We've got our first motion-platform customers waiting, small firms that build driving and flight rigs, and we need the legs: six electric linear actuators per platform, sold as a set without motors. Four sets have to be with users this year, then about 60 sets (360 legs) a year. I'd like a leg to cost us about €1,000 at that rate, and there's no money for big tooling.

Each leg needs 300 mm of working stroke at 500 mm/s, with 2.1 kN steadily and 5 kN at peak, push or pull. Customers fit their own 1.2 kW servo: 110 frame, 95 mm pilot, M6 screws on a 130 mm circle, flange 8 to 14 mm thick, keyed 19 x 55 shaft, about 250 mm long with its brake and encoder. It gives 4 N m rated and 12 peak at 3,000 rpm. At the start of the working stroke the two joint centres can be 800 mm apart at most. Between the joints, leg and motor must pass a 130 x 250 mm opening. One person lifts it, so keep it under 15 kg without the motor.

The platform's base has a 57 mm spigot and six M8 bolts on an 84 mm circle. The leg has to swing 30 degrees each way about two axes there, and the motor mustn't flop round the leg. The deck has a 16 mm pin, on which the leg turns freely and leans 10 degrees sideways. These run indoors in dusty halls and should last 1,500 km at the steady load. Greasing is fine, taking the leg apart for it isn't. The cabinet wants a 24 V signal near each end of travel, on three-pin M8 plugs. If a leg carrying 210 kg runs past its stroke at full speed, it has to stop before it reaches the end.

The designer's answer:

**What the leg has to carry**

- Along the rod: 2.1 kN steadily, 5 kN at peak, both ways. With a joint at each end, side load comes only from the weight and inertia of leg and motor.
- About the rod: the screw's torque. The deck joint turns freely, so the leg must hold this torque inside itself.
- At the ends: 210 kg arriving at 500 mm/s.

**Where the motor goes, and what drives the rod**

| Choice | Option | Result |
|---|---|---|
| Motor | in line behind the screw | 791 − 77 + 250 = 964 mm between joints, before any coupling; limit 800 |
| | **folded forward over the barrel** | 791 mm |
| Transfer | gears | need oil and exact centres |
| | **toothed belt, 1:1** | runs dry; sliding the motor takes up the tolerance |
| Screw | sliding thread, about 40 % efficient | 2.1 kN needs 8.4 N m; motor rated 4 |
| | ball screw, 20 mm lead | 5 kN needs 17.7 N m; motor peaks at 12 |
| | **ball screw, 10 mm lead** | 3,000 rpm gives 500 mm/s |

At 90 % screw efficiency, 5,000 N × 10 mm / (2π × 0.9) = 8.8 N m at peak, and 2.1 kN takes 3.7 N m of the rated 4.

The motor's axis lies 102.5 mm above the rod's. That leaves 7.5 mm between motor and bearing block with the motor at its lowest. The housing is 116 wide and 220 high, inside the 130 x 250 opening.

**Belt**

Two 34-tooth AT5 pulleys at 102.5 mm take a stock belt: 2 × 102.5 + 34 × 5 = 375 mm. The pitch radius is 27.06 mm, so 12 N m pulls 443 N. A 20 mm belt's teeth carry 460 N at 3,000 rpm. That is enough on paper, with little to spare, but the belt alone ties the motor's brake to a screw that runs back under load: if it shears its teeth or jumps, riders drop. So it is 32 mm wide, for 460 × 32 / 20 = 736 N, and a leaflet, still to be written, must tell the customer to tension each strand to at least half the pull, 443 / 2 = 222 N. A broken belt still drops them: the screw needs its own brake, or the buyer must show a safe fall. The motor pulley's hub is on the motor's side: behind teeth this wide, its set screw would land 9 mm past the end of the 55 mm shaft. A cone behind the teeth leads the pulley into the belt.

The motor slides 4 mm in slots to tension the belt. Its screws go into loose steel nuts held in the back of the motor plate, with room behind for the tips, so one screw length serves flanges of 8 to 14 mm. A window in the back of the belt box lets the customer guide the belt onto the motor pulley and try its tension.

**Holding the screw**

Two 7202 angular contact bearings stand back to back in the block. When the leg pushes, the screw presses them rearward onto a retainer with four M5 screws. At 3 N m each gives about 3 kN (3 / (0.2 × 0.005)), so 12 kN of clamping faces 5 kN. The retainer stands 1 mm off the block, so it always seats on the bearing rings.

The belt pulls 43.5 mm behind the pair, so a small sealed bearing in the belt box steadies the tail. It floats and takes no thrust. An acetal sleeve steadies the screw's free end inside the rod.

**Rod, and what keeps it from turning**

The ball nut is bolted into a piston on two PTFE strips. The rod is a 40 mm tube with a 32 mm bore, guided in front by a dry PTFE-lined bush behind a wiper. The smallest section of the rod and its tip is the relief of the M16 stud, 13.7 mm across: 5,000 / 147 = 34 MPa.

Outside guide rods would add width and collect dust. Instead, an 8 x 7 steel key runs along the bore's floor, and an acetal block in the piston straddles it. At the steady load 3.7 N m / 28 mm = 132 N, on a flank of 4.9 x 45.8 mm: 0.6 MPa.

**The two joints**

A rod end leans only 13 degrees. That suits the deck's 10 but not the base's 30, and at the base it would also let the motor flop round. So the base gets a universal joint built on a bought drive-shaft cross, 27 x 74.6, with needle cups. The yokes' throats are 39 mm deep, which gives 33.8 degrees each way before the ears' bosses meet the opposite yoke. The direct stress beside a cup bore is 5,000 / (2 × 15 × 12) = 14 MPa.

The joint's centre lies 86 mm behind the belt box. At 66 mm, with both axes at 30 degrees toward the motor's side, the housing's upper corner would enter a flat base by 12 mm: 46 + 66 × 0.75 − 165 × 0.5 − 58 × 0.433 = −12. The 20 mm more lift it by 20 × 0.75 = 15 mm, so it clears the base by 3.

**Running out of stroke**

Beyond each end of the 300 mm lie 25 mm of overtravel, then a rubber buffer. Magnetic switches in the barrel's slots trip 23 mm before the buffer. I estimate that 12 N m stops 210 kg, moving downward, in 12 mm. That leaves (23 − 12) / 0.5 = 22 ms for switch and drive to answer. With 15 mm of overtravel and the switches 13 mm before the buffer, it would be 2 ms. With the drive dead, the rear buffer would have to take 210 × 0.5² / 2 = 26 J in 4 mm: 6.6 kN, plus 2.1 kN of weight, above the 5 kN peak even before the spinning motor's energy is added. The front one yields only 3 mm. Both must be thicker and yield further, or the motor's brake be proved to stop the leg first. The magnet on the piston is 25 mm wide, to keep a switch tripped until the buffer is fully squeezed.

**Making 360 a year without big tooling**

| Pieces | Material | Process and what it asks |
|---|---|---|
| Barrel | 6063-T6 | extruded, bore honed; one die for about 160 m a year saves milling the slots |
| Bearing block, front cap, motor plate, belt box | 6061-T6 | milled, anodised; round pocket corners |
| Belt cover | 5052-H32 | laser-cut, flat |
| Slide nuts | S235 | laser-cut, tapped |
| Piston, pulley flanges | 6061-T6 | turned; piston also milled |
| Pulleys | 6061-T6 | turned from toothed bar, so flanges are separate |
| Push rod | C45 | turned, ground, hard chromed |
| Rod tip, screw stop, retainer, spacers | C45 | turned; spacers hardened and ground for the seals |
| Guide key | C45 | sawn from bright key steel |
| Tip sleeve, wear block | acetal | machined |
| Buffers | NBR | rear one laser-cut, front one sawn from tube |
| Two yokes | cast steel | investment-cast, cup bores and faces machined |

Die-casting the housing would need tools that 360 a year don't repay. The €1,000 aim also decides the rolled screw, the stock bearings and the bought cross. Aluminium for the body keeps the leg liftable.

Also bought: rod end, clamp sleeve, lock nut, seals, bush, wiper, switches and screws.

**Dust, grease and leads**

O-rings seal both ends of the barrel, and a sintered breather passes the air that the rod displaces. Three nipples serve the bearings, the cross and the ball nut. The nut's nipple lines up with a way through key, wear block and piston when the rod is fully drawn in. I expect greasing every 100 km or so.

The switch leads run back in the barrel's slots to M8 plugs clipped underneath, so a switch changes from outside and no wire enters the belt box.

**Putting it together**

1. Bearings, seals and retainer go into the block.
2. Screw, nut, piston and rod are joined on the bench, passed through the bearings and locked.
3. The barrel with its key slides over the piston. Motor plate, block and barrel are drawn together by four M8 screws.
4. Switches, front cap, rod tip and rod end follow.
5. Screw pulley, belt, slide nuts and tail bearing go on.
6. The universal joint is built on the bench, screwed to the belt box from inside, and goes on with it.
7. The customer enters motor and pulley together, tensions the belt and closes the cover.

**Check against the brief**

| Target | Verdict |
|---|---|
| 300 mm at 500 mm/s | met: 300 mm, plus 25 at each end; 500 mm/s at 3,000 rpm |
| 2.1 kN steady, 5 kN peak | peak met on motor torque: 8.8 of 12 N m; steady not shown: 3.7 of 4 leaves 0.3 for belt, seal and guide friction, still to be worked out; to be tested on a loaded leg |
| Customer's motor | met: 95 pilot, 130 circle, 8 to 14 mm flange; the pulley's teeth end 53.5 mm along the 55 mm shaft |
| 800 mm between joints | met: 791 mm |
| 130 x 250 opening | met: 116 x 220 mm |
| Under 15 kg | estimated at 13.7 kg; to be weighed |
| Base: spigot, bolts, 30 degrees, no flopping | spigot met: 57 mm recess; bolts open: six holes on 84 mm, but 45 degrees apart in two threes, so the buyer's spacing must be asked before casting; no flopping met: the joint can't twist; swing met: 33.8 degrees on one axis at a time; with both at 30 degrees the housing's upper corner clears a flat base by 3 mm (46 + 86 × 0.75 − 165 × 0.5 − 58 × 0.433 = 3) |
| Deck: 16 mm pin, 10 degrees | met: 13 degrees |
| 1,500 km | to be tested; the ball nut is estimated at 1,900 km, the wear of dry bush and acetal block must still be worked out |
| Dusty halls | to be tested |
| Greasing without dismantling | met: three outside nipples |
| 24 V end signals, M8 plugs | met: two switches, tripping 2 mm beyond the stroke, with three-pin plugs |
| Stop before the end | to be tested: 12 mm estimated, 23 available, which allows switch and drive 22 ms; the buyer must give the drive's delay, and a dead drive stays open |
| €1,000 a leg; 60 sets a year | not costed, needs quotes before release; served by milling in place of die-casting, a rolled screw and bought joint parts |
| Four sets this year | not shown: delivery of the extrusion die and the castings sets the date; suppliers must be asked |

The thin places are the 3 mm between the tall housing and a flat base, in a full swing on both axes at once toward the motor's side, the 22 ms that switch and drive may take to answer, and the 0.3 N m left for friction at the steady load. The wide belt, the long overtravel and the deep joint leave 9 mm of the 800 between joints. The nut can be greased only with the leg parked, which is the price of reaching it from outside.

design.py (build123d, millimetres) builds the pieces and their assembly, and ends with product, the parts list, where each made piece names the folder of its shop programs. Its other words: bodies: what moves as one, the first standing still; joins: how the copies of a body hold; joints: a tree, each at 0 in the pose drawn; stops: copies that meet at the end of a range; couples: gears, screws, belts and cables; cables: drawn only; order: each copy with the way it comes from, and how far; show: about six seconds of the product at work; stands: false if it is held, hung or bolted down; part_of: the larger machine; yearly: how many are made in a year; spec: the ratings, loads, sizes and flows of such a product; drives: what moves each axis; tools: tool points with their payload; unit: two parts of one bought reducer or screw. Part 1 of 2:

FILE: design.py
"""A set of six fold-back servo electric cylinders, the legs of a motion platform, as sold: without motors."""
import math

from build123d import *


# Each cylinder has its own frame: Z along the rod from the motor plate's face, Y toward the motor, X across.
# Turned profiles are lists of (diameter, z), from the rear to the front.
COUNT, ROW_PITCH = 6, 140
STROKE, OVERTRAVEL, LEAD, THRUST = 300, 25, 10, 5000  # the working stroke has this reserve before each buffer
TRAVEL = STROKE + 2 * OVERTRAVEL
EDGE = 0.5
COARSE = {4: 0.7, 5: 0.8, 6: 1, 8: 1.25, 10: 1.5}
CENTRE = [(0, 0)]


def both(x, y):
    return [(-x, y), (x, y)]


def square(x, y, y0=0):
    return both(x, y0 + y)[::-1] + both(x, y0 - y)


def circle(d, angles):
    return [(d / 2 * math.cos(math.radians(a)), d / 2 * math.sin(math.radians(a))) for a in angles]


# Barrel: bore and screw square of an ISO 15552 cylinder of size 63
SIDE, BARREL_L, BARREL_R, BORE = 75, 446, 5, 63
TIES = square(56.5 / 2, 56.5 / 2)
PORT_D, REAR_TAP, FRONT_TAP = 5, 22, 20
GROOVE_X, GROOVE_W, GROOVE_H = 18, 3, 1.5
SLOT_AT, SLOT_D, SLOT_W, SLOT_SUNK = 12, 4.2, 3.1, 3  # 4 mm C-slots for drop-in cylinder switches
SWITCH_W, SWITCH_H, SWITCH_L, LEAD_D, LEAD_BEND, KEEPER_BARB, KEEPER_L = 2.9, 4.6, 23, 2.2, 23, 0.4, 20
BRAKING_WAY = 23  # a limit trips this far before its buffer; 12 N m stop 210 kg from 500 mm/s downward in 12 mm, and the rest allows 22 ms of delay
SWITCH_REACH = 14  # a switch answers while the magnet's middle is this near, and so stays tripped with the buffer fully squeezed
PLUG_D, PLUG_L, PLUG_NOSE = 9, 32, 7  # M8, IEC 61076-2-104
P_CLIP_T, P_CLIP_W, P_CLIP_REACH, P_CLIP_TAP = 1.5, 10, 10.5, 8.5
SEAT_D, SEAT_L = 66, 8.5
BORE_LEAD_IN = 0.8  # leads the guide strips into the bore, which is honed to H9
SPIGOT_D, SPIGOT_L = SEAT_D - 0.05, 8
O_RING_BORE, O_RING_CORD, O_GROOVE_D, O_GROOVE_W = 62, 2, 62.8, 2.7
KEY_W, KEY_H, KEY_L, KEY_FLOOR, KEY_SCREW_PITCH = 8, 7, 418, 32.5, 150  # bright key steel, DIN 6880
KEY_SCREWS = [-KEY_SCREW_PITCH, 0, KEY_SCREW_PITCH]
KEY_SINK_D = 9

# Bearing block and front cap
END_SIDE, END_R, BLOCK_L, CAP_L = 76, 3, 36, 22
BOSS_D, BOSS_L = 55, 11
CAP_TAPS, CAP_TAP_L, CAP_SINK = square(17, 28.25) + square(28.25, 17), 8, 6.5
BEARING_BORE, BEARING_D, BEARING_W, Z_BEARING = 15, 35, 11, 4  # 7202
Z_SHOULDER = Z_BEARING + 2 * BEARING_W
SEAL_D, SEAL_W, Z_SEAL, THROAT_D = 30, 5, 30, 22
RETAINER_D, RETAINER_T, RETAINER_BORE, RETAINER_GAP = 60, 6, 27, 1  # the gap lets it clamp the outer rings of the narrowest pair
Z_RETAINER, Z_REAR_SEAL = -RETAINER_GAP - RETAINER_T, Z_BEARING - 1 - SEAL_W
RETAINER_SCREWS, RETAINER_TAP = circle(47, range(45, 360, 90)), 12
REAR_BUFFER_BORE, REAR_BUFFER_T, REAR_SUNK, BUFFER_R, BUFFER_NOTCH, HEAD_ROOM = 22, 10, 6, 8.5, 12, 1
FRONT_BUFFER, FRONT_SUNK = (58, 49, 10), 7  # outside, inside, thickness
Z_GREASE, Z_BREATHER, VENT_X, VENT_Y, VENT_D = 28, 20, -19, -17, 4
BUSH_D, BUSH_L, CAP_THROAT_D = 44, 25, 41  # wrapped bush, ISO 3547
WIPER_D, WIPER_W, WIPER_H, WIPER_LIP = 48, 5, 6.5, 2  # type DH
Z_CAP = BLOCK_L + BARREL_L

# Housing: motor plate and belt box
HOUSING_W, HOUSING_H, HOUSING_R, FOOT = 116, 220, 3, 55
PLATE_T, BOX_T = 20, 57
CENTRES, MOTOR_TRAVEL = 102.5, 4
OPENING_D = 95 + MOTOR_TRAVEL  # 110-frame servo: pilot 95, four holes on a 130 circle
MOTOR_SLOTS = square(46, 46, CENTRES)
TIP_ROOM_D, TIP_ROOM_DEEP = 11, 5  # behind each slide nut, for the tip of a motor screw
RECESS_W, RECESS_H, RECESS_R, RECESS_DEEP = 111, 118, 3.5, 3
NUT_SIDE, NUT_R, NUT_T = 14, 3.5, 8
NUT_POCKET, TIE_SINK = NUT_T + 0.5, 9
POST_Y, POST_D = 47, 22
TOP_SCREWS = both(21, 155)
LOW_SCREWS, LOW_TAP, BOX_SINK = square(50, 40) + [(0, POST_Y)], 12.5, 6
DOWELS, DOWEL_D, DOWEL_L = [(-50, -26), (50, 26)], 6, 20
ROOM_W, ROOM_Y0, ROOM_Y1, ROOM_R, WELL_W, ROOM_DEEP = 100, 48, 148, 16, 62, 51
WINDOW_W, WINDOW_H, WINDOW_R = 80, 68, 10  # in the back, to guide the belt onto the motor pulley and to try its tension
COVER_W, COVER_H, COVER_R, COVER_T, COVER_SCREWS = 104, 88, 5, 2, square(45, 30, CENTRES)
TAIL_BORE, TAIL_D, TAIL_W, TAIL_BOSS_D, TAIL_BOSS_DEEP, TAIL_RELIEF = 10, 26, 8, 32, 42, 21  # 6000
TAIL_FLOAT = 0.5  # the outer ring slides in its H7 seat and takes no thrust
Z_BACK = -PLATE_T - BOX_T

# Belt drive, 1:1, ISO 17396 AT5: its teeth carry 736 N at 3000 rpm, and a motor's peak of 12 N m pulls 443
TEETH, BELT_PITCH, BELT_W, BELT_T, BELT_TOOTH = 34, 5, 32, 1.5, (3.6, 2.5, 1.2)
GAP_W, GAP_DEEP, FLANK = 3.7, 1.1, 25
PULLEY_D, PULLEY_W, Z_BELT = 52.9, 34, -39.5
CHEEK_D, CHEEK_T, CHEEK_SEAT_D, CHEEK_SEAT_L = 58, 2, 44, 2.5
CLAMP_D, CLAMP_L = 22, 13
MOTOR_SHAFT, MOTOR_KEY, KEYWAY_TO, HUB_D, HUB_L = 19, 6, 12.3, 40, 9  # ISO 773 keyway
CONE_L, HUB_SCREW_L = 6, 10  # a cone behind the teeth leads the pulley into the belt; the hub is on the motor's side
PULLEY_L = PULLEY_W + 2 * CHEEK_SEAT_L
Z_PULLEY = Z_BELT - PULLEY_L / 2
MOTOR_PULLEY_L = HUB_L + CONE_L + PULLEY_W
Z_MOTOR_PULLEY = Z_BELT - PULLEY_W / 2 - CONE_L

# Ball screw 20 x 10 with a DIN 69051 nut, and the piston
SCREW_D, SCREW_END_D, SCREW_SPARE = 20, 12, 8
Z_TAIL = -PLATE_T - TAIL_BOSS_DEEP - TAIL_W
SPACER_D, SPACER_L, LOCK_NUT_D, LOCK_NUT_L = 20, 10, 25, 8
BALL_NUT_D, BALL_NUT_L, NUT_FLANGE_D, NUT_FLANGE_FLATS, NUT_FLANGE_T = 36, 48, 58, 44, 10
NUT_CIRCLE, NUT_ANGLES, NUT_TAP = 47, (-45, 0, 45, 135, 180, 225), 12
NUT_SCREWS = circle(NUT_CIRCLE, NUT_ANGLES)
Z_BALL_NUT = BLOCK_L + SPIGOT_L - REAR_SUNK + REAR_BUFFER_T
Z_SCREW_END = Z_BALL_NUT + TRAVEL + BALL_NUT_L + SCREW_SPARE
Z_PISTON, Z_FRONT_BUFFER = Z_BALL_NUT + NUT_FLANGE_T, Z_CAP - SPIGOT_L + FRONT_SUNK - FRONT_BUFFER[2]
PISTON_D, SKIRT_L, NOSE_D, NOSE_L = 62, Z_FRONT_BUFFER - TRAVEL - Z_PISTON, 45, 6  # the nose enters the front buffer
PISTON_L = SKIRT_L + NOSE_L
STRIP_GROOVE_D, STRIP_W, STRIPS = 57.9, 9.7, (2.5, 23)
MAGNET_GROOVE_D, MAGNET_W, MAGNET_AT = 56, 25, 35.5
RUNWAY_W, RUNWAY_FLOOR = 10, 25
AIR_WAY_W, ROD_VENT_D, ROD_VENT_AT, ROD_LOCK_AT = 8, 4, 40, 58  # air passes the piston in a groove on top, and reaches the rod's inside by the vent
SHOE_W, SHOE_L, SHOE_R, SHOE_FLOOR, SHOE_H, SHOE_AT = 14, 46, 3.5, 21.5, 8.9, SKIRT_L / 2  # each greased flank bears 0.6 MPa at 2.1 kN of thrust
SHOE_SLOT = KEY_W + 0.1
# With the rod drawn in, a nipple under the barrel feeds the ball nut through key, wear block and piston; what escapes greases the key.
GREASE_D, GREASE_AT, NIPPLE_SINK_D = 4, 20, 6.5
Z_NUT_GREASE = Z_PISTON + GREASE_AT
SLEEVE_L, STOP_D, STOP_L, STOP_FLATS = 18, 28, 13, 24

# Limit switches in the barrel's underside, and their plugs
SWITCH_RUNS = BRAKING_WAY - SWITCH_REACH, TRAVEL - BRAKING_WAY + SWITCH_REACH
SWITCHES = [(x, y, Z_PISTON + MAGNET_AT + MAGNET_W / 2 + run) for (x, y), run in zip(both(SLOT_AT, SLOT_SUNK - SIDE / 2), SWITCH_RUNS)]
Z_LEAD_OUT = SWITCHES[0][2] - SWITCH_L / 2
Z_PLUG, PLUG_Y = Z_LEAD_OUT - LEAD_BEND - PLUG_L, -SIDE / 2 - P_CLIP_T - PLUG_D / 2
Z_P_CLIP = Z_PLUG + PLUG_L / 2
P_CLIP_SCREWS = both(SLOT_AT + P_CLIP_REACH, Z_P_CLIP)

# Rod, tip and rod end
ROD_D, ROD_PROUD = 40, 5
ROD_FIT = ROD_D - 0.08  # f7 with its chrome
ROD_BORE, ROD_THREAD, ROD_THREAD_L, TIP_THREAD, TIP_THREAD_L, FINE = 32, 39, 18, 34, 18, 1.5
RELIEF_W, RELIEF_D = 3, 2.3  # DIN 76
Z_ROD = Z_PISTON + PISTON_L - ROD_THREAD_L
Z_TIP = Z_CAP + CAP_L + BOSS_L + ROD_PROUD
ROD_L = Z_TIP - Z_ROD
COLLAR_L, FLATS_L, FLATS_AF, FLATS_D = 4, 7, 30, 34
STUD_D, STUD_L, JAM_AF, JAM_T = 16, 32, 24, 8
# ISO 12240-4 series K, female
EYE_BORE, EYE_D, EYE_W, EYE_REACH, BALL_D, BALL_W, RACE_D = 16, 42, 15, 64, 28.6, 21, 34
SHANK_D, SHANK_COLLAR_D, SHANK_COLLAR_L, SHANK_AF, SHANK_THREAD_L, EYE_TILT = 22, 27, 10, 24, 28, 13
Z_JAM = Z_TIP + COLLAR_L + FLATS_L
Z_EYE = Z_JAM + JAM_T + EYE_REACH

# Cardan joint; its pieces have their origin at its centre
PIVOT_BACK, DROOP = 86, 16  # so far back, the housing clears a flat base by 3 with both axes at 30 degrees
CUP_D, CROSS_SPAN = 27, 74.6  # a drive shaft's cross kit
CUP_L, CUP_SEAL_D, CUP_SEAL_L, CUP_FLOOR, TRUNNION_D, ARM_D, CROSS_HUB_D = 18, 24, 3, 4, 16, 20, 24
CROSS_BOSS_D, CROSS_BOSS_L, CROSS_BOSS_ANGLE, CROSS_TAP = 9, 20, 45, 7  # for its grease nipple
CUP_SEAT_D = CUP_D - 0.03  # press fit
EAR_D, EAR_IN, EAR_BACK, EAR_ROOT_R, YOKE_THROAT = 42, 26, 38, 3, 39
EAR_LEAN = 15  # the ears thin toward their tips, so that the cross can be swung in
EAR_OUT, EAR_BOSS_D, EAR_BOSS_R = 41, 39, 1
CLIP_GROOVE_D, CLIP_T = 28.4, 1.2  # DIN 472
FLANGE_D, FLANGE_T, FLANGE_RECESS_D, FLANGE_RECESS_L, FLANGE_HOLE = 100, 7, 57, 2.5, 8.2  # rim, recess and bolt circle of ISO 7646
FLANGE_HOLES, FLANGE_SPOT = circle(84, (45, 90, 135, 225, 270, 315)), (14, 0.5)  # in two groups, clear of the ears
BASE_W, BASE_L, BASE_R, BASE_T, RIB_T, RIB_TOP, RIB_ROOT_R = 46, 96, 10, 9, 8, 58, 1.5
YOKE_SCREWS, YOKE_GRIP, YOKE_PILOT_D, YOKE_PILOT_L = square(40, 13), 16, 40, 2.5  # screwed from inside the belt box
Z_PIVOT = Z_BACK - PIVOT_BACK
SWING = math.degrees(math.asin(YOKE_THROAT / math.hypot(EAR_BOSS_D / 2, EAR_OUT)) - math.atan2(EAR_BOSS_D / 2, EAR_OUT))

TILT = math.atan2(FOOT - END_SIDE / 2, Z_CAP + CAP_L)
ROW = [Plane((0, n * ROW_PITCH, FOOT * math.cos(TILT)), x_dir=(0, 1, 0), z_dir=(math.cos(TILT), 0, -math.sin(TILT))).location for n in range(COUNT)]
WITH_MOTOR_SCREWS, MOTOR_SCREW_PROUD = ROW[-2:], 14

UP = (Align.CENTER, Align.CENTER, Align.MIN)


def shaft(d, z0, z1, c0=EDGE, c1=EDGE):
    """One diameter of a turned profile, with its chamfers; a bore takes negative ones."""
    return [(d - 2 * c0, z0)] * bool(c0) + [(d, z0 + abs(c0)), (d, z1 - abs(c1))] + [(d - 2 * c1, z1)] * bool(c1)


def section(outside, inside=None):
    """The half section of a turned piece."""
    inside = inside or [(0, outside[0][1]), (0, outside[-1][1])]
    with BuildSketch(Plane.XZ) as sketch:
        with BuildLine():
            Polyline(*[(d / 2, z) for d, z in outside + inside[::-1]], close=True)
        make_face()
    return sketch.sketch


def holes(spots, d, z0, z1):
    with Locations(*[(x, y, min(z0, z1)) for x, y in spots]):
        Cylinder(d / 2, abs(z1 - z0), align=UP, mode=Mode.SUBTRACT)


def drill_depth(m, depth):
    return depth + math.copysign(2 * COARSE[m], depth)


def tapped(spots, m, face, depth):
    holes(spots, m, face, face + depth)
    holes(spots, m - COARSE[m], face, face + drill_depth(m, depth))


def from_below(x, z, *steps):
    """A stepped hole along Y; each step is (diameter, from y, to y)."""
    for d, y0, y1 in steps:
        with Locations((x, (y0 + y1) / 2, z)):
            Cylinder(d / 2, abs(y1 - y0), rotation=(90, 0, 0), mode=Mode.SUBTRACT)


def rounded(w, h, r, at=(0, 0)):
    with BuildSketch() as sketch:
        with Locations(at):
            RectangleRounded(w, h, r)
    return sketch.sketch


def upright_slot(d, at):
    with BuildSketch() as sketch:
        with Locations(at):
            SlotCenterToCenter(MOTOR_TRAVEL, d, rotation=90)
    return sketch.sketch


def hexagon(across_flats, z=0):
    with BuildSketch(Plane.XY.offset(z)) as sketch:
        RegularPolygon(across_flats / 2, 6, major_radius=False, rotation=30)
    return sketch.sketch


def level(part, z):
    """The largest face at that height."""
    return max((f for f in part.faces().filter_by(Plane.XY) if abs(f.center().Z - z) < 1e-6), key=lambda f: f.area)


def rim(part, z):
    return level(part, z).outer_wire().edges()


# ---------------------------------------------------------------- body

def barrel_section(stock=0):
    with BuildSketch() as sketch:
        RectangleRounded(SIDE, SIDE, BARREL_R)
        with Locations(*both(GROOVE_X, SIDE / 2)):
            RectangleRounded(GROOVE_W, 2 * GROOVE_H, 0.8, mode=Mode.SUBTRACT)
        with PolarLocations(SIDE / 2 - SLOT_SUNK, 3, 180, 270), Locations((0, -SLOT_AT), (0, SLOT_AT)):
            Circle(SLOT_D / 2, mode=Mode.SUBTRACT)
            Rectangle(2 * SLOT_SUNK, SLOT_W, align=(Align.MIN, Align.CENTER), mode=Mode.SUBTRACT)
        lips = [v for v in sketch.vertices() if max(abs(v.X), abs(v.Y)) > SIDE / 2 - 0.01 and min(abs(v.X), abs(v.Y)) < SIDE / 2 - BARREL_R - 1]
        fillet(lips, EDGE)
        Circle(BORE / 2 - stock, mode=Mode.SUBTRACT)
        Rectangle(KEY_W + 0.3, KEY_FLOOR, align=(Align.CENTER, Align.MAX), mode=Mode.SUBTRACT)
        with Locations(*TIES):
            Circle(PORT_D / 2, mode=Mode.SUBTRACT)
    return sketch.sketch


def make_barrel():
    with BuildPart() as barrel:
        extrude(barrel_section(), BARREL_L)
        revolve(section(shaft(SEAT_D, 0, SEAT_L, -EDGE, 0)), Axis.Z, mode=Mode.SUBTRACT)
        revolve(section(shaft(SEAT_D, BARREL_L - SEAT_L, BARREL_L, 0, -EDGE)), Axis.Z, mode=Mode.SUBTRACT)
        revolve(section(shaft(BORE, SEAT_L, BARREL_L - SEAT_L, -BORE_LEAD_IN, -BORE_LEAD_IN)), Axis.Z, mode=Mode.SUBTRACT)
        tapped(TIES, 8, 0, REAR_TAP)
        holes(TIES, 6, BARREL_L, BARREL_L - FRONT_TAP)
        for z in KEY_SCREWS:
            with Locations(Plane.XZ.offset(SIDE / 2)), Locations((0, BARREL_L / 2 + z)):
                CounterSinkHole(4.5 / 2, KEY_SINK_D / 2, SIDE / 4, 90)
        under = -SIDE / 2
        from_below(0, Z_NUT_GREASE - BLOCK_L, (6, under, 0))
        for x, z in P_CLIP_SCREWS:
            from_below(x, z - BLOCK_L, (4, under, under + P_CLIP_TAP), (4 - COARSE[4], under, under + drill_depth(4, P_CLIP_TAP)))
    return barrel.part


KEY_GREASE_AT = Z_NUT_GREASE - BLOCK_L - BARREL_L / 2


def make_guide_key():
    with BuildPart() as key:
        Box(KEY_W, KEY_H, KEY_L, align=(Align.CENTER, Align.MIN, Align.CENTER))
        for z in KEY_SCREWS:
            from_below(0, z, (4, 0, KEY_H))
        with Locations(Plane.XZ), Locations((0, KEY_GREASE_AT)):
            CounterSinkHole(GREASE_D / 2, NIPPLE_SINK_D / 2, KEY_H, 90)
    return key.part


def spigot(face, way):
    """The spigot that centres an end in the barrel, with its O-ring groove."""
    groove = (SPIGOT_L - O_GROOVE_W) / 2
    steps = shaft(SPIGOT_D, 0, groove, 0, 0) + shaft(O_GROOVE_D, groove, groove + O_GROOVE_W, 0, 0) + shaft(SPIGOT_D, groove + O_GROOVE_W, SPIGOT_L, 0, EDGE)
    return [(d, face + way * z) for d, z in steps]


def buffer_outline(play=0):
    """The outline of the ball nut's flange, with round corners."""
    with BuildSketch() as sketch:
        Circle((NUT_FLANGE_D + play) / 2)
        Rectangle(2 * NUT_FLANGE_D, NUT_FLANGE_FLATS + play, mode=Mode.INTERSECT)
        fillet([v for v in sketch.vertices() if abs(v.Y) > 1], BUFFER_R)
    return sketch.sketch


def make_bearing_block():
    front = BLOCK_L + SPIGOT_L
    with BuildPart() as block:
        extrude(rounded(END_SIDE, END_SIDE, END_R), BLOCK_L)
        chamfer(rim(block, 0) + rim(block, BLOCK_L), EDGE)
        revolve(section(spigot(BLOCK_L, 1)), Axis.Z)
        seats = shaft(BEARING_D, 0, Z_SHOULDER, -EDGE, 0) + shaft(SEAL_D, Z_SHOULDER, Z_SEAL + SEAL_W, -0.3, 0) + shaft(THROAT_D, Z_SEAL + SEAL_W, front, 0, 0)
        revolve(section(seats), Axis.Z, mode=Mode.SUBTRACT)
        extrude(Pos(0, 0, front) * buffer_outline(HEAD_ROOM), -REAR_SUNK, mode=Mode.SUBTRACT)
        holes(TIES, 9, 0, BLOCK_L)
        tapped(RETAINER_SCREWS, 5, 0, RETAINER_TAP)
        # grease way to the bearings and breather way to the barrel
        under = -END_SIDE / 2
        from_below(0, Z_GREASE, (6, under, under + 8), (5, under, under + 11), (3, under, 0))
        from_below(VENT_X, Z_BREATHER, (5, under, under + 7), (4.2, under, VENT_Y + VENT_D / 2))
        holes([(VENT_X, VENT_Y)], VENT_D, Z_BREATHER, front)
    return block.part


def make_front_cap():
    rear, front = -SPIGOT_L, CAP_L + BOSS_L
    shoulder, lip = rear + FRONT_SUNK + BUSH_L, front - WIPER_LIP
    with BuildPart() as cap:
        extrude(rounded(END_SIDE, END_SIDE, END_R), CAP_L)
        chamfer(rim(cap, 0) + rim(cap, CAP_L), EDGE)
        revolve(section(spigot(0, -1)), Axis.Z)
        revolve(section(shaft(BOSS_D, CAP_L, front, 0, 1)), Axis.Z)
        seats = (shaft(FRONT_BUFFER[0] + 0.2, rear, rear + FRONT_SUNK, 0, 0) + shaft(BUSH_D, rear + FRONT_SUNK, shoulder, -EDGE, 0)
                 + shaft(CAP_THROAT_D, shoulder, lip - WIPER_W, 0, 0) + shaft(WIPER_D, lip - WIPER_W, lip, 0, 0) + shaft(WIPER_D - 4, lip, front, 0, 0))
        revolve(section(seats), Axis.Z, mode=Mode.SUBTRACT)
        holes(TIES, 6.6, 0, CAP_L)
        holes(TIES, 11, CAP_L - CAP_SINK, CAP_L)
        tapped(CAP_TAPS, 5, CAP_L, -CAP_TAP_L)
    return cap.part


def housing_outline():
    return rounded(HOUSING_W, HOUSING_H, HOUSING_R, (0, HOUSING_H / 2 - FOOT))


def motor_recess():
    return rounded(RECESS_W, RECESS_H, RECESS_R, (0, CENTRES))


def nut_pocket(at):
    return rounded(NUT_SIDE + 0.6, NUT_SIDE + MOTOR_TRAVEL + 0.6, NUT_R, at)


def make_motor_plate():
    with BuildPart() as plate:
        extrude(housing_outline(), -PLATE_T)
        chamfer(rim(plate, 0) + rim(plate, -PLATE_T), EDGE)
        extrude(motor_recess(), -RECESS_DEEP, mode=Mode.SUBTRACT)
        holes([(0, CENTRES)], OPENING_D, -PLATE_T, 0)
        for at in MOTOR_SLOTS:
            extrude(upright_slot(6.6, at), -PLATE_T, mode=Mode.SUBTRACT)
            extrude(Pos(0, 0, -PLATE_T) * nut_pocket(at), NUT_POCKET, mode=Mode.SUBTRACT)
        revolve(section(shaft(RETAINER_D, -PLATE_T, 0, 0, -EDGE)), Axis.Z, mode=Mode.SUBTRACT)
        holes(TIES, 9, -PLATE_T, 0)
        holes(TIES, 14, -PLATE_T, TIE_SINK - PLATE_T)
        holes(TOP_SCREWS, 6, -PLATE_T, 0)
        tapped(LOW_SCREWS, 6, -PLATE_T, LOW_TAP)
        holes(DOWELS, DOWEL_D, -PLATE_T, DOWEL_L / 2 - PLATE_T)
        holes(DOWELS, DOWEL_D - 0.2, -PLATE_T, DOWEL_L / 2 + 1 - PLATE_T)
    return plate.part


def belt_room():
    with BuildSketch() as sketch:
        with Locations((0, (ROOM_Y0 + ROOM_Y1) / 2)):
            RectangleRounded(ROOM_W, ROOM_Y1 - ROOM_Y0, ROOM_R)
        with Locations((0, CENTRES / 2)):
            SlotCenterToCenter(CENTRES, WELL_W, rotation=90)
        fillet([v for v in sketch.vertices() if abs(abs(v.X) - WELL_W / 2) < 0.01 and abs(v.Y - ROOM_Y0) < 0.01], 2)
    return sketch.sketch


def belt_window():
    return rounded(WINDOW_W, WINDOW_H, WINDOW_R, (0, CENTRES))


def make_belt_box():
    with BuildPart() as box:
        extrude(housing_outline(), -BOX_T)
        chamfer(rim(box, 0) + rim(box, -BOX_T), EDGE)
        extrude(belt_room(), -ROOM_DEEP, mode=Mode.SUBTRACT)
        with Locations((0, POST_Y, -ROOM_DEEP)):
            Cylinder(POST_D / 2, ROOM_DEEP, align=UP)
        with Locations((0, 0, -ROOM_DEEP)):
            Cylinder(TAIL_BOSS_D / 2, ROOM_DEEP - TAIL_BOSS_DEEP, align=UP)
        seat = -TAIL_BOSS_DEEP - TAIL_W - TAIL_FLOAT
        seats = shaft(YOKE_PILOT_D, -BOX_T, YOKE_PILOT_L + EDGE - BOX_T, -EDGE, 0) + shaft(TAIL_RELIEF, YOKE_PILOT_L + EDGE - BOX_T, seat, 0, 0) + shaft(TAIL_D, seat, -TAIL_BOSS_DEEP, 0, -EDGE)
        revolve(section(seats), Axis.Z, mode=Mode.SUBTRACT)
        holes(TOP_SCREWS + LOW_SCREWS, 6.6, -BOX_T, 0)
        holes(TOP_SCREWS + LOW_SCREWS, 11, -BOX_T, BOX_SINK - BOX_T)
        holes(DOWELS, DOWEL_D + 0.05, 0, -DOWEL_L / 2 - 1)
        holes(DOWELS, DOWEL_D - 0.2, 0, -DOWEL_L / 2 - 2)
        holes(YOKE_SCREWS, 9, -BOX_T, 0)
        holes(YOKE_SCREWS, 14, YOKE_GRIP - BOX_T, 0)
        holes(MOTOR_SLOTS, TIP_ROOM_D, -TIP_ROOM_DEEP, 0)
        extrude(belt_window(), -BOX_T, mode=Mode.SUBTRACT)
        holes(COVER_SCREWS, 4, -BOX_T, -ROOM_DEEP)
    return box.part


def cover_outline():
    return rounded(COVER_W, COVER_H, COVER_R, (0, CENTRES))


def make_belt_cover():
    with BuildPart() as cover:
        extrude(cover_outline(), COVER_T)
        holes(COVER_SCREWS, 4.5, 0, COVER_T)
    return cover.part


def make_slide_nut():
    with BuildPart() as nut:
        extrude(rounded(NUT_SIDE, NUT_SIDE, NUT_R), NUT_T)
        holes(CENTRE, 6, 0, NUT_T)
    return nut.part


RETAINER = (shaft(RETAINER_D - 0.05, Z_RETAINER, -RETAINER_GAP, EDGE, 0) + shaft(BEARING_D - 0.05, -RETAINER_GAP, Z_BEARING, 0, EDGE),
            shaft(RETAINER_BORE, Z_RETAINER, Z_REAR_SEAL, -EDGE, 0) + shaft(SEAL_D, Z_REAR_SEAL, Z_BEARING, 0, -0.3))


def make_bearing_retainer():
    with BuildPart() as retainer:
        revolve(section(*RETAINER), Axis.Z)
        holes(RETAINER_SCREWS, 5.5, Z_RETAINER, 0)
    return retainer.part


def ring(outside, inside, length):
    with BuildPart() as piece:
        Cylinder(outside / 2, length, align=UP)
        holes(CENTRE, inside, 0, length)
    return piece.part


def rear_buffer_outline():
    """It bears on the whole flange of the ball nut, between the screw heads."""
    with BuildSketch() as sketch:
        add(buffer_outline(HEAD_ROOM - 0.2))
        for angle in NUT_ANGLES:
            with Locations(*circle(NUT_CIRCLE + BUFFER_NOTCH, [angle])):
                SlotCenterToCenter(BUFFER_NOTCH, BUFFER_NOTCH, rotation=angle, mode=Mode.SUBTRACT)
    return sketch.sketch


def make_rear_buffer():
    with BuildPart() as buffer:
        extrude(rear_buffer_outline(), REAR_BUFFER_T)
        holes(CENTRE, REAR_BUFFER_BORE, 0, REAR_BUFFER_T)
    return buffer.part


def make_front_buffer():
    return ring(*FRONT_BUFFER)


# ---------------------------------------------------------------- screw and belt drive

def spacer_profiles(stock=0):
    """One on each side of the bearing pair; the seals run on them."""
    ends = -stock, SPACER_L + stock
    return shaft(SPACER_D + 2 * stock, *ends, EDGE + stock, EDGE + stock), shaft(BEARING_BORE + 0.1, *ends, -0.3 - stock, -0.3 - stock)


SLEEVE = shaft(ROD_BORE - 0.5, 0, SLEEVE_L, 1, 1), shaft(SCREW_END_D + 0.1, 0, SLEEVE_L, -EDGE, -EDGE)
STOP = shaft(STOP_D, 0, STOP_L), shaft(10, 0, STOP_L, 0, 0)
CHEEK = shaft(CHEEK_D, 0, CHEEK_T, 0, 1), shaft(CHEEK_SEAT_D, 0, CHEEK_T, 0, 0)
SCREW_PULLEY = (shaft(CHEEK_SEAT_D + 0.08, 0, CHEEK_SEAT_L, 0.3, 0) + shaft(PULLEY_D, CHEEK_SEAT_L, PULLEY_L - CHEEK_SEAT_L, 0, 0)
                + shaft(CHEEK_SEAT_D + 0.08, PULLEY_L - CHEEK_SEAT_L, PULLEY_L, 0, 0.3),
                shaft(CLAMP_D, 0, CLAMP_L + 1, -EDGE, 0) + shaft(SCREW_END_D + 0.05, CLAMP_L + 1, PULLEY_L, 0, -EDGE))
MOTOR_PULLEY = ([(HUB_D, 0)] + shaft(PULLEY_D, CONE_L, CONE_L + PULLEY_W, 0, EDGE) + shaft(HUB_D, CONE_L + PULLEY_W, MOTOR_PULLEY_L, 0, EDGE),
                shaft(MOTOR_SHAFT, 0, MOTOR_PULLEY_L, -EDGE, -EDGE))


def make_bearing_spacer():
    with BuildPart() as spacer:
        revolve(section(*spacer_profiles()), Axis.Z)
    return spacer.part


def make_tip_sleeve():
    with BuildPart() as sleeve:
        revolve(section(*SLEEVE), Axis.Z)
    return sleeve.part


def make_screw_stop():
    with BuildPart() as stop:
        revolve(section(*STOP), Axis.Z)
        with Locations(*[(x, y, STOP_L / 2) for x, y in both((STOP_FLATS + STOP_D) / 2, 0)]):
            Box(STOP_D, STOP_D, STOP_L, align=UP, mode=Mode.SUBTRACT)
    return stop.part


def toothed_bar():
    """The section of AT5 pulley bar."""
    with BuildSketch() as bar:
        Circle(PULLEY_D / 2)
        with PolarLocations(PULLEY_D / 2, TEETH):
            Trapezoid(GAP_W, GAP_DEEP, 90 - FLANK, rotation=90, align=(Align.CENTER, Align.MIN), mode=Mode.SUBTRACT)
        fillet([v for v in bar.vertices() if math.hypot(v.X, v.Y) < PULLEY_D / 2 - GAP_DEEP / 2], 0.4)
    return bar.sketch


def make_screw_pulley():
    with BuildPart() as pulley:
        revolve(section(*SCREW_PULLEY), Axis.Z)
        extrude(toothed_bar(), PULLEY_L, mode=Mode.INTERSECT)
    return pulley.part


def make_pulley_flange():
    with BuildPart() as cheek:
        revolve(section(*CHEEK), Axis.Z)
    return cheek.part


def make_motor_pulley():
    with BuildPart() as pulley:
        revolve(section(*MOTOR_PULLEY), Axis.Z)
        extrude(toothed_bar(), MOTOR_PULLEY_L, mode=Mode.INTERSECT)
        Box(KEYWAY_TO, MOTOR_KEY, MOTOR_PULLEY_L, align=(Align.MIN, Align.CENTER, Align.MIN), mode=Mode.SUBTRACT)
        from_below(0, MOTOR_PULLEY_L - HUB_L / 2, (5, 0, -HUB_D / 2))
    return pulley.part


# ---------------------------------------------------------------- rod

def turn_grooves(*grooves):
    """Each groove is (diameter beside it, diameter of its floor, from, width)."""
    for d, floor, z, width in grooves:
        outside, inside = (d + 1, floor) if floor < d else (floor, d - 1)
        revolve(section(shaft(outside, z, z + width, 0, 0), shaft(inside, z, z + width, 0, 0)), Axis.Z, mode=Mode.SUBTRACT)


PISTON_WEB = BALL_NUT_L - NUT_FLANGE_T + 1, PISTON_L - ROD_THREAD_L
PISTON = (shaft(PISTON_D, 0, SKIRT_L) + shaft(NOSE_D, SKIRT_L, PISTON_L, 0, EDGE),
          shaft(BALL_NUT_D + 0.03, 0, PISTON_WEB[0], -EDGE, 0) + shaft(ROD_BORE, *PISTON_WEB, 0, 0) + shaft(ROD_THREAD, PISTON_WEB[1], PISTON_L, 0, -EDGE))
PISTON_GROOVES = [(PISTON_D, STRIP_GROOVE_D, z, STRIP_W) for z in STRIPS] + [(PISTON_D, MAGNET_GROOVE_D, MAGNET_AT, MAGNET_W)]
PISTON_RELIEF = ROD_THREAD, ROD_THREAD + 0.5, PISTON_WEB[1], RELIEF_W
ROD = (shaft(ROD_THREAD, 0, ROD_THREAD_L, 1, 0) + shaft(ROD_FIT, ROD_THREAD_L, ROD_L, 0, EDGE),
       shaft(ROD_BORE, 0, ROD_L - TIP_THREAD_L - RELIEF_W, -EDGE, 0) + shaft(TIP_THREAD, ROD_L - TIP_THREAD_L - RELIEF_W, ROD_L, 0, -EDGE))
ROD_RELIEF = ROD_THREAD, ROD_THREAD - RELIEF_D, ROD_THREAD_L - RELIEF_W, RELIEF_W
STUD_AT = COLLAR_L + FLATS_L
TIP = shaft(TIP_THREAD, -TIP_THREAD_L, 0, 1, 0) + shaft(ROD_D, 0, COLLAR_L) + shaft(FLATS_D, COLLAR_L, STUD_AT, 0, 1) + shaft(STUD_D, STUD_AT, STUD_AT + STUD_L, 0, 1)
TIP_RELIEFS = [(TIP_THREAD, TIP_THREAD - RELIEF_D, -RELIEF_W, RELIEF_W), (STUD_D, STUD_D - RELIEF_D, STUD_AT, RELIEF_W)]


def shoe_pocket():
    return Plane.XZ.offset(SHOE_FLOOR) * rounded(SHOE_W, SHOE_L, SHOE_R, (0, SHOE_AT))


def shoe_outline():
    return rounded(SHOE_W - 0.05, SHOE_L - 0.2, SHOE_R)


def make_piston():
    with BuildPart() as piston:
        revolve(section(*PISTON), Axis.Z)
        turn_grooves(*PISTON_GROOVES, PISTON_RELIEF)
        with Locations((0, -RUNWAY_FLOOR, 0)):
            Box(RUNWAY_W, PISTON_D, PISTON_L, align=(Align.CENTER, Align.MAX, Align.MIN), mode=Mode.SUBTRACT)
        with Locations((0, RUNWAY_FLOOR, 0)):
            Box(AIR_WAY_W, PISTON_D, PISTON_L, align=(Align.CENTER, Align.MIN, Align.MIN), mode=Mode.SUBTRACT)
        extrude(shoe_pocket(), PISTON_D / 2, mode=Mode.SUBTRACT)
        tapped(NUT_SCREWS, 6, 0, NUT_TAP)
        from_below(0, GREASE_AT, (GREASE_D, 0, -PISTON_D / 2))
        from_below(0, ROD_LOCK_AT, (5, 0, PISTON_D / 2))
        from_below(0, ROD_VENT_AT, (ROD_VENT_D, 0, PISTON_D / 2))
    return piston.part


SHOE_GREASE = [(0, GREASE_AT - SHOE_AT)]


def make_wear_block():
    with BuildPart() as shoe:
        extrude(shoe_outline(), SHOE_H)
        with Locations((0, 0, RUNWAY_FLOOR - SHOE_FLOOR)):
            Box(SHOE_SLOT, SHOE_L, SHOE_H, align=UP, mode=Mode.SUBTRACT)
        holes(SHOE_GREASE, GREASE_D, 0, SHOE_H)
    return shoe.part


def make_push_rod():
    with BuildPart() as rod:
        revolve(section(*ROD), Axis.Z)
        turn_grooves(ROD_RELIEF)
    return rod.part


def make_rod_tip():
    with BuildPart() as tip:
        revolve(section(TIP), Axis.Z)
        turn_grooves(*TIP_RELIEFS)
        with PolarLocations(FLATS_AF / 2, 4), Locations((0, 0, COLLAR_L)):
            Box(ROD_D, ROD_D, FLATS_L, align=(Align.MIN, Align.CENTER, Align.MIN), mode=Mode.SUBTRACT)
    return tip.part


# ---------------------------------------------------------------- cardan joint

def fork(root):
    """Two ears on X that rise from the face at z = root, blended into it, each with a boss that backs its needle cup."""
    r, half = EAR_ROOT_R, EAR_D / 2
    with BuildPart() as ears:
        with BuildSketch(Plane.YZ) as side:
            Circle(half)
            Rectangle(EAR_D, -root, align=(Align.CENTER, Align.MAX))
            with Locations((0, root)):
                Rectangle(EAR_D + 2 * r + 1, 1, align=(Align.CENTER, Align.MAX))
            fillet([v for v in side.vertices() if abs(abs(v.X) - half) < 0.01 and abs(v.Y - root) < 0.01], r)
        extrude(amount=EAR_OUT + 1, both=True)
        with BuildSketch(Plane.XZ) as front:
            with Locations(*both((EAR_IN + EAR_BACK) / 2, root)):
                Rectangle(EAR_BACK - EAR_IN, EAR_D - root, align=(Align.CENTER, Align.MIN))
                Rectangle(EAR_BACK - EAR_IN + 2 * r + 1, 1, align=(Align.CENTER, Align.MAX))
            fillet([v for v in front.vertices() if EAR_IN - 0.01 < abs(v.X) < EAR_BACK + 0.01 and abs(v.Y - root) < 0.01], r)
            Polygon(*both(EAR_IN, 0), *both(EAR_IN + EAR_D * math.tan(math.radians(EAR_LEAN)), EAR_D)[::-1], align=None, mode=Mode.SUBTRACT)
        extrude(amount=EAR_D, both=True, mode=Mode.INTERSECT)
        with Locations(*both((EAR_BACK + EAR_OUT) / 2, 0)):
            Cylinder(EAR_BOSS_D / 2, EAR_OUT - EAR_BACK, rotation=(0, 90, 0))
        circles = [e for e in ears.edges().filter_by(GeomType.CIRCLE) if abs(e.radius - EAR_BOSS_D / 2) < 0.01]
        fillet([e for e in circles if abs(e.arc_center.X) < EAR_OUT - 1], EAR_BOSS_R)
    return ears.part


def cup_seats():
    Cylinder(CUP_SEAT_D / 2, 2 * EAR_OUT, rotation=(0, 90, 0), mode=Mode.SUBTRACT)
    with Locations(*both((CROSS_SPAN + CLIP_T + 0.1) / 2, 0)):
        Cylinder(CLIP_GROOVE_D / 2, CLIP_T + 0.1, rotation=(0, 90, 0), mode=Mode.SUBTRACT)


def flange_yoke_casting(stock=0):
    with BuildPart() as yoke:
        with Locations((0, 0, -YOKE_THROAT - FLANGE_T - stock)):
            Cylinder(FLANGE_D / 2 + stock, FLANGE_T + stock, align=UP)
        add(fork(-YOKE_THROAT))
    return yoke.part


def make_flange_yoke():
    back = -YOKE_THROAT - FLANGE_T
    with BuildPart() as yoke:
        add(flange_yoke_casting())
        chamfer(rim(yoke, back), EDGE)
        holes(CENTRE, FLANGE_RECESS_D, back, back + FLANGE_RECESS_L)
        holes(FLANGE_HOLES, FLANGE_HOLE, back, 0)
        holes(FLANGE_HOLES, FLANGE_SPOT[0], -YOKE_THROAT - FLANGE_SPOT[1], 0)
        cup_seats()
    return yoke.part


def corners_at(items, x, y):
    return [item for item in items if abs(abs(item.center().X) - x) < 0.01 and abs(abs(item.center().Y) - y) < 0.01]


def body_yoke_casting(stock=0):
    root, shelf = BASE_T - PIVOT_BACK, EAR_D + 12
    with BuildPart() as yoke:
        with BuildSketch(Plane.XY.offset(root)) as base:
            RectangleRounded(BASE_W, BASE_L, BASE_R)
            RectangleRounded(2 * (EAR_BACK + EAR_ROOT_R) + 1, shelf, 2)
            fillet(corners_at(base.vertices(), BASE_W / 2, shelf / 2), EAR_ROOT_R)
        extrude(amount=-BASE_T - stock)
        # the ribs stiffen the ears, and their top stops the other yoke
        with BuildSketch(Plane.YZ):
            Polygon(*both(BASE_L / 2 - 4, root), *both(RIB_TOP / 2, -YOKE_THROAT)[::-1], align=None)
        extrude(amount=RIB_T / 2, both=True)
        with Locations((0, 0, root)):
            Box(EAR_IN + EAR_BACK, RIB_T, -YOKE_THROAT - root, align=UP)
        fillet(corners_at(yoke.edges().filter_by(Axis.Z), RIB_T / 2, RIB_T / 2), EAR_ROOT_R)
        fillet(level(yoke, root).inner_wires()[0].edges(), RIB_ROOT_R)
        add(fork(root))
        with Locations((0, 0, -PIVOT_BACK - YOKE_PILOT_L - stock)):
            Cylinder((YOKE_PILOT_D - 0.05) / 2 + stock, YOKE_PILOT_L + stock, align=UP)
    return yoke.part


def make_body_yoke():
    screws, root = [(y, x) for x, y in YOKE_SCREWS], BASE_T - PIVOT_BACK
    with BuildPart() as yoke:
        add(body_yoke_casting())
        chamfer(rim(yoke, -PIVOT_BACK - YOKE_PILOT_L), EDGE)
        holes(screws, 8, -PIVOT_BACK, root)
        cup_seats()
    return yoke.part


# ---------------------------------------------------------------- bought parts

def turned(outside, inside=None):
    with BuildPart() as piece:
        revolve(section(outside, inside), Axis.Z)
    return piece.part


def cap_screw(m, length):
    head, key = {5: (8.5, 4), 6: (10, 5), 8: (13, 6)}[m]
    with BuildPart() as screw:
        revolve(section(shaft(m, -length, 0, 0.6, 0) + shaft(head, 0, m, 0, m / 10)), Axis.Z)
        extrude(hexagon(key, m), -0.55 * m, mode=Mode.SUBTRACT)
    return screw.part


def make_motor_screw():
    """The washer spans the 9 mm hole of the motor's flange, which may be 8 to 14 thick."""
    with BuildPart() as screw:
        add(cap_screw(6, 30))
        with Locations((0, 0, -1.6)):
            Cylinder(6, 1.6, align=UP)
    return screw.part


def make_key_screw():
    with BuildPart() as screw:
        revolve(section(shaft(4, -10, -2.48, 0.4, 0) + [(8.96, 0)]), Axis.Z)
        extrude(hexagon(2.5), -1.8, mode=Mode.SUBTRACT)
    return screw.part


def make_button_screw():
    with BuildPart() as screw:
        revolve(section(shaft(4, -10, 0, 0.48, 0) + [(7.6, 0), (7.6, 0.33), (6.9, 0.88), (3.1, 2.2)]), Axis.Z)
        extrude(hexagon(2.5, 2.2), -1.3, mode=Mode.SUBTRACT)
    return screw.part


def set_screw(length):
    with BuildPart() as screw:
        revolve(section(shaft(5, -length, 0, 0.6, 0)), Axis.Z)
        extrude(hexagon(2.5), -3, mode=Mode.SUBTRACT)
    return screw.part


def bearing_rings(bore, outside, width, split):
    return turned(shaft(split, 0, width, 0, 0), shaft(bore, 0, width, -0.3, -0.3)), turned(shaft(outside, 0, width, 0.3, 0.3), shaft(split + 0.1, 0, width, 0, 0))


def make_o_ring():
    with BuildPart() as o_ring:
        Torus((O_RING_BORE + O_RING_CORD) / 2, O_RING_CORD / 2)
    return o_ring.part


def make_shaft_seal():
    return turned(shaft(SEAL_D + 0.08, 0, SEAL_W, 0, EDGE), [(SEAL_D - 2, 0), (SEAL_D - 2, SEAL_W - 1.5), (SCREW_D + 3, SEAL_W - 1.5), (SCREW_D + 3, 1), (SCREW_D - 0.3, 1.5), (SCREW_D + 1.5, SEAL_W)])


def make_rod_bush():
    return turned(shaft(BUSH_D + 0.04, 0, BUSH_L), shaft(ROD_D, 0, BUSH_L, -0.3, -0.3))


def make_wiper():
    return turned(shaft(WIPER_D, 0, WIPER_W, 0, 0) + [(WIPER_D - 4.2, WIPER_W), (ROD_D + 1.5, WIPER_H)], [(ROD_D + 1, 0), (ROD_D + 1, WIPER_W - 1), (ROD_D - 0.4, WIPER_H)])


Z_PULLEY_SHOULDER, Z_TRACK = Z_PULLEY + PULLEY_L, Z_SHOULDER + SPACER_L
Z_STOP = Z_SCREW_END + SLEEVE_L + 0.3  # the stop tightens on steel, and leaves the sleeve free


def make_ball_screw():
    """The ball track lies inside the 20 mm diameter"""
    tail = shaft(TAIL_BORE + 0.01, Z_TAIL, Z_TAIL + TAIL_W, EDGE, 0) + shaft(SCREW_END_D, Z_TAIL + TAIL_W, Z_PULLEY_SHOULDER, 0.3, 0)
    journal = shaft(BEARING_BORE, Z_PULLEY_SHOULDER, Z_BEARING, EDGE, 0) + shaft(BEARING_BORE + 0.01, Z_BEARING, Z_TRACK, 0, 0)
    nose = shaft(SCREW_END_D, Z_SCREW_END, Z_STOP, 0, 0) + shaft(10 - RELIEF_D, Z_STOP, Z_STOP + RELIEF_W, 0, 0) + shaft(10, Z_STOP + RELIEF_W, Z_STOP + STOP_L + 1, 0, 1)
    with BuildPart() as screw:
        revolve(section(tail + journal + shaft(SCREW_D, Z_TRACK, Z_SCREW_END) + nose), Axis.Z)
        extrude(hexagon(5, Z_TAIL), 6, mode=Mode.SUBTRACT)  # a key holds it here while lock nut and stop are tightened
    return screw.part


def make_ball_nut():
    with BuildPart() as nut:
        revolve(section(shaft(NUT_FLANGE_D, 0, NUT_FLANGE_T) + shaft(BALL_NUT_D, NUT_FLANGE_T, BALL_NUT_L, 0, 1), shaft(SCREW_D + 0.1, 0, BALL_NUT_L, 0, 0)), Axis.Z)
        Box(NUT_FLANGE_D + 1, NUT_FLANGE_FLATS, BALL_NUT_L, align=UP, mode=Mode.INTERSECT)
        holes(NUT_SCREWS, 6.6, 0, NUT_FLANGE_T)
        from_below(0, NUT_FLANGE_T + GREASE_AT, (GREASE_D, 0, -BALL_NUT_D / 2))
    return nut.part


def make_lock_nut():
    with BuildPart() as nut:
        revolve(section(shaft(LOCK_NUT_D, 0, LOCK_NUT_L, EDGE, 2), shaft(BEARING_BORE, 0, LOCK_NUT_L, 0, 0)), Axis.Z)
        with PolarLocations(LOCK_NUT_D / 2, 4):
            Box(4, 4, LOCK_NUT_L, align=UP, mode=Mode.SUBTRACT)
    return nut.part


def make_clamp_sleeve():
    with BuildPart() as sleeve:
        revolve(section(shaft(CLAMP_D, 0, CLAMP_L), shaft(SCREW_END_D, 0, CLAMP_L, -EDGE, -EDGE)), Axis.Z)
        with Locations((0, 0, -2.5)), PolarLocations((CLAMP_D + SCREW_END_D) / 4, 4):
            Cylinder(2.25, 2.5, align=UP)
    return sleeve.part


def make_belt():
    root, tip, height = BELT_TOOTH
    with BuildPart() as belt:
        with BuildSketch():
            with Locations((0, CENTRES / 2)):
                SlotCenterToCenter(CENTRES, PULLEY_D + 2 * BELT_T, rotation=90)
                SlotCenterToCenter(CENTRES, PULLEY_D, rotation=90, mode=Mode.SUBTRACT)
            # teeth on the free spans only
            for x, turn in ((-PULLEY_D / 2, -90), (PULLEY_D / 2, 90)):
                with Locations((x, CENTRES / 2)), GridLocations(0, BELT_PITCH, 1, int(CENTRES / BELT_PITCH) - 3):
                    Polygon(*both(root / 2, 0), *both(tip / 2, height)[::-1], align=None, rotation=turn)
        extrude(amount=BELT_W / 2, both=True)
    return belt.part


def band(inside, outside, width):
    """A strip laid round the piston, open at the wear block."""
    with BuildPart() as strip:
        add(ring(outside, inside, width))
        Box(SHOE_W + 1, outside, width, align=(Align.CENTER, Align.MAX, Align.MIN), mode=Mode.SUBTRACT)
    return strip.part


def make_jam_nut():
    corners = JAM_AF / math.cos(math.radians(30))
    with BuildPart() as nut:
        extrude(hexagon(JAM_AF), JAM_T)
        revolve(section([(JAM_AF - 0.1, 0), (corners + 0.2, 1.6), (corners + 0.2, JAM_T - 1.6), (JAM_AF - 0.1, JAM_T)], shaft(STUD_D, 0, JAM_T, 0, 0)), Axis.Z, mode=Mode.INTERSECT)
    return nut.part


def make_rod_end():
    """Housing and race, about the ball's centre."""
    collar = SHANK_COLLAR_L - EYE_REACH
    with BuildPart() as end:
        Sphere(EYE_D / 2, rotation=(0, 90, 0))
        neck = -EYE_D / 2 - 3
        revolve(section(shaft(SHANK_COLLAR_D, -EYE_REACH, collar, 1, 1) + shaft(SHANK_D - 1, collar, neck, 0, 0) + [(0.8 * EYE_D, -EYE_D / 4)]), Axis.Z)
        with BuildSketch(Plane.XZ):
            Polygon((EYE_W / 2, EYE_D), (EYE_W / 2, neck + 3), (SHANK_D / 2, neck - 2), (EYE_D, neck - 2), (EYE_D, EYE_D), align=None)
            mirror(about=Plane.YZ)
        extrude(amount=EYE_D, both=True, mode=Mode.SUBTRACT)
        with PolarLocations(SHANK_AF / 2, 6, 30), Locations((0, 0, -EYE_REACH)):
            Box(SHANK_D, SHANK_D, SHANK_COLLAR_L, align=(Align.MIN, Align.CENTER, Align.MIN), mode=Mode.SUBTRACT)
        Sphere(BALL_D / 2 + 0.03, rotation=(0, 90, 0), mode=Mode.SUBTRACT)
        with Locations(*both(EYE_W / 2, 0)):
            Torus(RACE_D / 2, 0.6, rotation=(0, 90, 0), mode=Mode.SUBTRACT)
        holes(CENTRE, STUD_D, -EYE_REACH, SHANK_THREAD_L - EYE_REACH)
    return end.part


def make_rod_end_ball():
    with BuildPart() as ball:
        Sphere(BALL_D / 2)
        revolve(section(shaft(EYE_D, -BALL_W / 2, BALL_W / 2, 0, 0), shaft(EYE_BORE, -BALL_W / 2, BALL_W / 2, -EDGE, -EDGE)), Axis.Z, mode=Mode.INTERSECT)
    return ball.part


CROSS_BOSS = Rot(CROSS_BOSS_ANGLE - 180, 0, 0)

def make_cross():
    """One forging with four hardened, ground trunnions, drilled from the nipple to each cup."""
    shoulder, tip = CROSS_SPAN / 2 - CUP_L - 0.05, CROSS_SPAN / 2 - CUP_FLOOR - 0.03
    arm = turned(shaft(ARM_D, 0, shoulder, 0, 0) + shaft(TRUNNION_D, shoulder, tip, 0, 1))
    with BuildPart() as cross:
        Sphere(CROSS_HUB_D / 2, rotation=(0, 0, 45))
        with PolarLocations(0, 4), Locations(Rot(0, 90, 0)):
            add(arm)
        with Locations(CROSS_BOSS):
            Cylinder(CROSS_BOSS_D / 2, CROSS_BOSS_L, align=UP)
            holes(CENTRE, 6, CROSS_BOSS_L - CROSS_TAP, CROSS_BOSS_L)
            holes(CENTRE, 2.5, 0, CROSS_BOSS_L)
        for turn in ((0, 90, 0), (90, 0, 0)):
            Cylinder(1.5, CROSS_SPAN, rotation=turn, mode=Mode.SUBTRACT)
    return cross.part


def make_needle_cup():
    """Closed end at z = 0. Needles, the thrust washer on its floor and the lip seal at its mouth are drawn as one with it"""
    mouth = CUP_SEAL_L - CUP_L
    return turned(shaft(CUP_SEAL_D, -CUP_L, mouth, EDGE, 0) + shaft(CUP_D, mouth, 0), shaft(TRUNNION_D + 0.03, -CUP_L, -CUP_FLOOR, -EDGE, 0) + [(0, -CUP_FLOOR), (0, 0)])


def make_circlip():
    with BuildPart() as clip:
        with BuildSketch():
            Circle(CLIP_GROOVE_D / 2)
            with Locations((0, -0.6)):
                Circle(CLIP_GROOVE_D / 2 - 2.3, mode=Mode.SUBTRACT)
            Rectangle(7, CLIP_GROOVE_D, align=(Align.CENTER, Align.MAX), mode=Mode.SUBTRACT)
            with Locations(*both(4.5, -10.6)):
                Circle(2.2)
                Circle(1, mode=Mode.SUBTRACT)
        extrude(amount=CLIP_T)
    return clip.part


def make_switch():
    """It drops in through the slot's mouth; the cam that clamps it is left undrawn"""
    with BuildPart() as switch:
        with BuildSketch():
            Circle(SLOT_D / 2)
            Rectangle(SWITCH_W, SWITCH_H - SLOT_D / 2, align=(Align.CENTER, Align.MAX))
            Rectangle(SWITCH_W, 2 * SWITCH_H, mode=Mode.INTERSECT)
        extrude(amount=SWITCH_L / 2, both=True)
    return switch.part


def make_lead_keeper():
    """Its two legs straddle the lead and catch behind the slot's lips."""
    with BuildPart() as keeper:
        with BuildSketch():
            Circle(SLOT_D / 2)
            Rectangle(SLOT_W - 0.1, SLOT_SUNK, align=(Align.CENTER, Align.MAX))
            Rectangle(SLOT_W + 2 * KEEPER_BARB, SLOT_SUNK, align=(Align.CENTER, Align.MAX), mode=Mode.INTERSECT)
            Circle(LEAD_D / 2 + 0.15, mode=Mode.SUBTRACT)
        extrude(amount=KEEPER_L / 2, both=True)
    return keeper.part


def fitting(thread, length, across_flats, nose):
    """A part that screws in toward -Z, with a hexagon 3 high and a turned nose."""
    with BuildPart() as piece:
        revolve(section(shaft(thread, -length, 0, EDGE, 0) + nose), Axis.Z)
        extrude(hexagon(across_flats), 3)
    return piece.part


def make_switch_plug():
    """Its pins point to -Z; the lead enters at the far end."""
    with BuildPart() as plug:
        revolve(section(shaft(8, 0, PLUG_NOSE, EDGE, 0) + shaft(PLUG_D, PLUG_NOSE, PLUG_L - 6, 0, 1) + [(LEAD_D + 3, PLUG_L)]), Axis.Z)
        holes(CENTRE, 5.6, 0, 6)
        with Locations(*[(x, y, 1) for x, y in circle(3.4, (0, 90, 180))]):
            Cylinder(0.5, 5, align=UP)
    return plug.part


def make_plug_clip():
    """A loop round the plug; the screw draws its two tabs together, and they are drawn as one"""
    top = PLUG_D / 2 + P_CLIP_T
    with BuildPart() as clip:
        with BuildSketch():
            Circle(top)
            with Locations((0, top)):
                Rectangle(P_CLIP_REACH + P_CLIP_W / 2, 2 * P_CLIP_T, align=(Align.MIN, Align.MAX))
            Circle(PLUG_D / 2, mode=Mode.SUBTRACT)
        extrude(amount=P_CLIP_W / 2, both=True)
        from_below(P_CLIP_REACH, 0, (4.5, 0, top))
    return clip.part


BACK, BELOW = Rot(180, 0, 0), Rot(90, 0, 0)  # a head that faces the rear, or the bench
FLANGE_YOKE = Pos(0, 0, Z_PIVOT) * Rot(-DROOP, 0, 0)
BODY_YOKE = Pos(0, 0, Z_PIVOT) * Rot(0, 0, 90) * BACK
CUPS = [yoke * Rot(0, turn, 0) * Pos(0, 0, CROSS_SPAN / 2) for yoke in (BODY_YOKE, FLANGE_YOKE) for turn in (90, -90)]
BEARINGS = [Z_BEARING, Z_BEARING + BEARING_W]
CHEEKS = [Pos(0, 0, Z_BELT + way * (PULLEY_W / 2 + CHEEK_T)) * turn for way, turn in ((-1, Pos()), (1, BACK))]
SLOT_FEET = [(x, y - MOTOR_TRAVEL / 2 - 0.3) for x, y in MOTOR_SLOTS]
KEEPERS = [Pos(x, y, z) for x, y, end in SWITCHES for z in range(int(Z_LEAD_OUT) + KEEPER_L, int(end) - 30, 85)]
P_CLIPS = [Pos(x, PLUG_Y, Z_P_CLIP) * Rot(0, 180 * (x < 0), 0) for x, _, _ in SWITCHES]
NIPPLES = [Pos(0, -END_SIDE / 2, Z_GREASE) * BELOW, Pos(0, -SIDE / 2, Z_NUT_GREASE) * BELOW, Pos(0, 0, Z_PIVOT) * CROSS_BOSS * Pos(0, 0, CROSS_BOSS_L)]
# The front seal's lip faces the barrel, so that surplus grease lifts it and leaves the bearings that way.
SEALS = [Pos(0, 0, z + SEAL_W) * BACK for z in (Z_SEAL, Z_REAR_SEAL)]

if __name__ == "__main__":
    def each(piece, *places):
        return [cylinder * place * piece for cylinder in ROW for place in places or [Pos()]]

    def at(z, spots=CENTRE, turn=Pos()):
        return [Pos(x, y, z) * turn for x, y in spots]

    thrust_inner, thrust_outer = bearing_rings(BEARING_BORE, BEARING_D, BEARING_W, 22.5)
    tail_inner, tail_outer = bearing_rings(TAIL_BORE, TAIL_D, TAIL_W, 15.1)
    motor_screw = make_motor_screw()
    assembly = Compound(children=[
        *each(make_bearing_block()),  # Bearing block
        *each(make_barrel(), *at(BLOCK_L)),  # Barrel
        *each(make_front_cap(), *at(Z_CAP)),  # Front cap
        *each(make_motor_plate()),  # Motor plate
        *each(make_belt_box(), *at(-PLATE_T)),  # Belt box
        *each(make_belt_cover(), *at(Z_BACK - COVER_T)),  # Belt cover
        *each(make_button_screw(), *at(Z_BACK - COVER_T, COVER_SCREWS, BACK)),  # Cover screw
        *each(make_guide_key(), Pos(0, -KEY_FLOOR, BLOCK_L + BARREL_L / 2)),  # Guide key
        *each(make_key_screw(), *[Pos(0, -SIDE / 2, BLOCK_L + BARREL_L / 2 + z) * BELOW for z in KEY_SCREWS]),  # Key screw
        *each(cap_screw(8, 65), *at(TIE_SINK - PLATE_T, TIES, BACK)),  # Barrel screw
        *each(cap_screw(6, 30), *at(Z_CAP + CAP_L - CAP_SINK, TIES)),  # Cap screw
        *each(cap_screw(6, 65), *at(Z_BACK + BOX_SINK, TOP_SCREWS, BACK)),  # Top box screw
        *each(cap_screw(6, 60), *at(Z_BACK + BOX_SINK, LOW_SCREWS, BACK)),  # Box screw
        *each(turned(shaft(DOWEL_D, 0, DOWEL_L, 0.6, 0.6)), *at(-PLATE_T - DOWEL_L / 2, DOWELS)),  # Dowel
        *each(make_slide_nut(), *at(NUT_POCKET - NUT_T - PLATE_T, SLOT_FEET)),  # Slide nut
        *[cylinder * place * motor_screw for cylinder in WITH_MOTOR_SCREWS for place in at(MOTOR_SCREW_PROUD, SLOT_FEET)],  # Motor screw
        *each(make_bearing_retainer()),  # Bearing retainer
        *each(cap_screw(5, 16), *at(Z_RETAINER, RETAINER_SCREWS, BACK)),  # Retainer screw
        *each(thrust_outer, *[Pos(0, 0, z) for z in BEARINGS]),  # Thrust bearing outer ring
        *each(thrust_inner, *[Pos(0, 0, z) for z in BEARINGS]),  # Thrust bearing inner ring
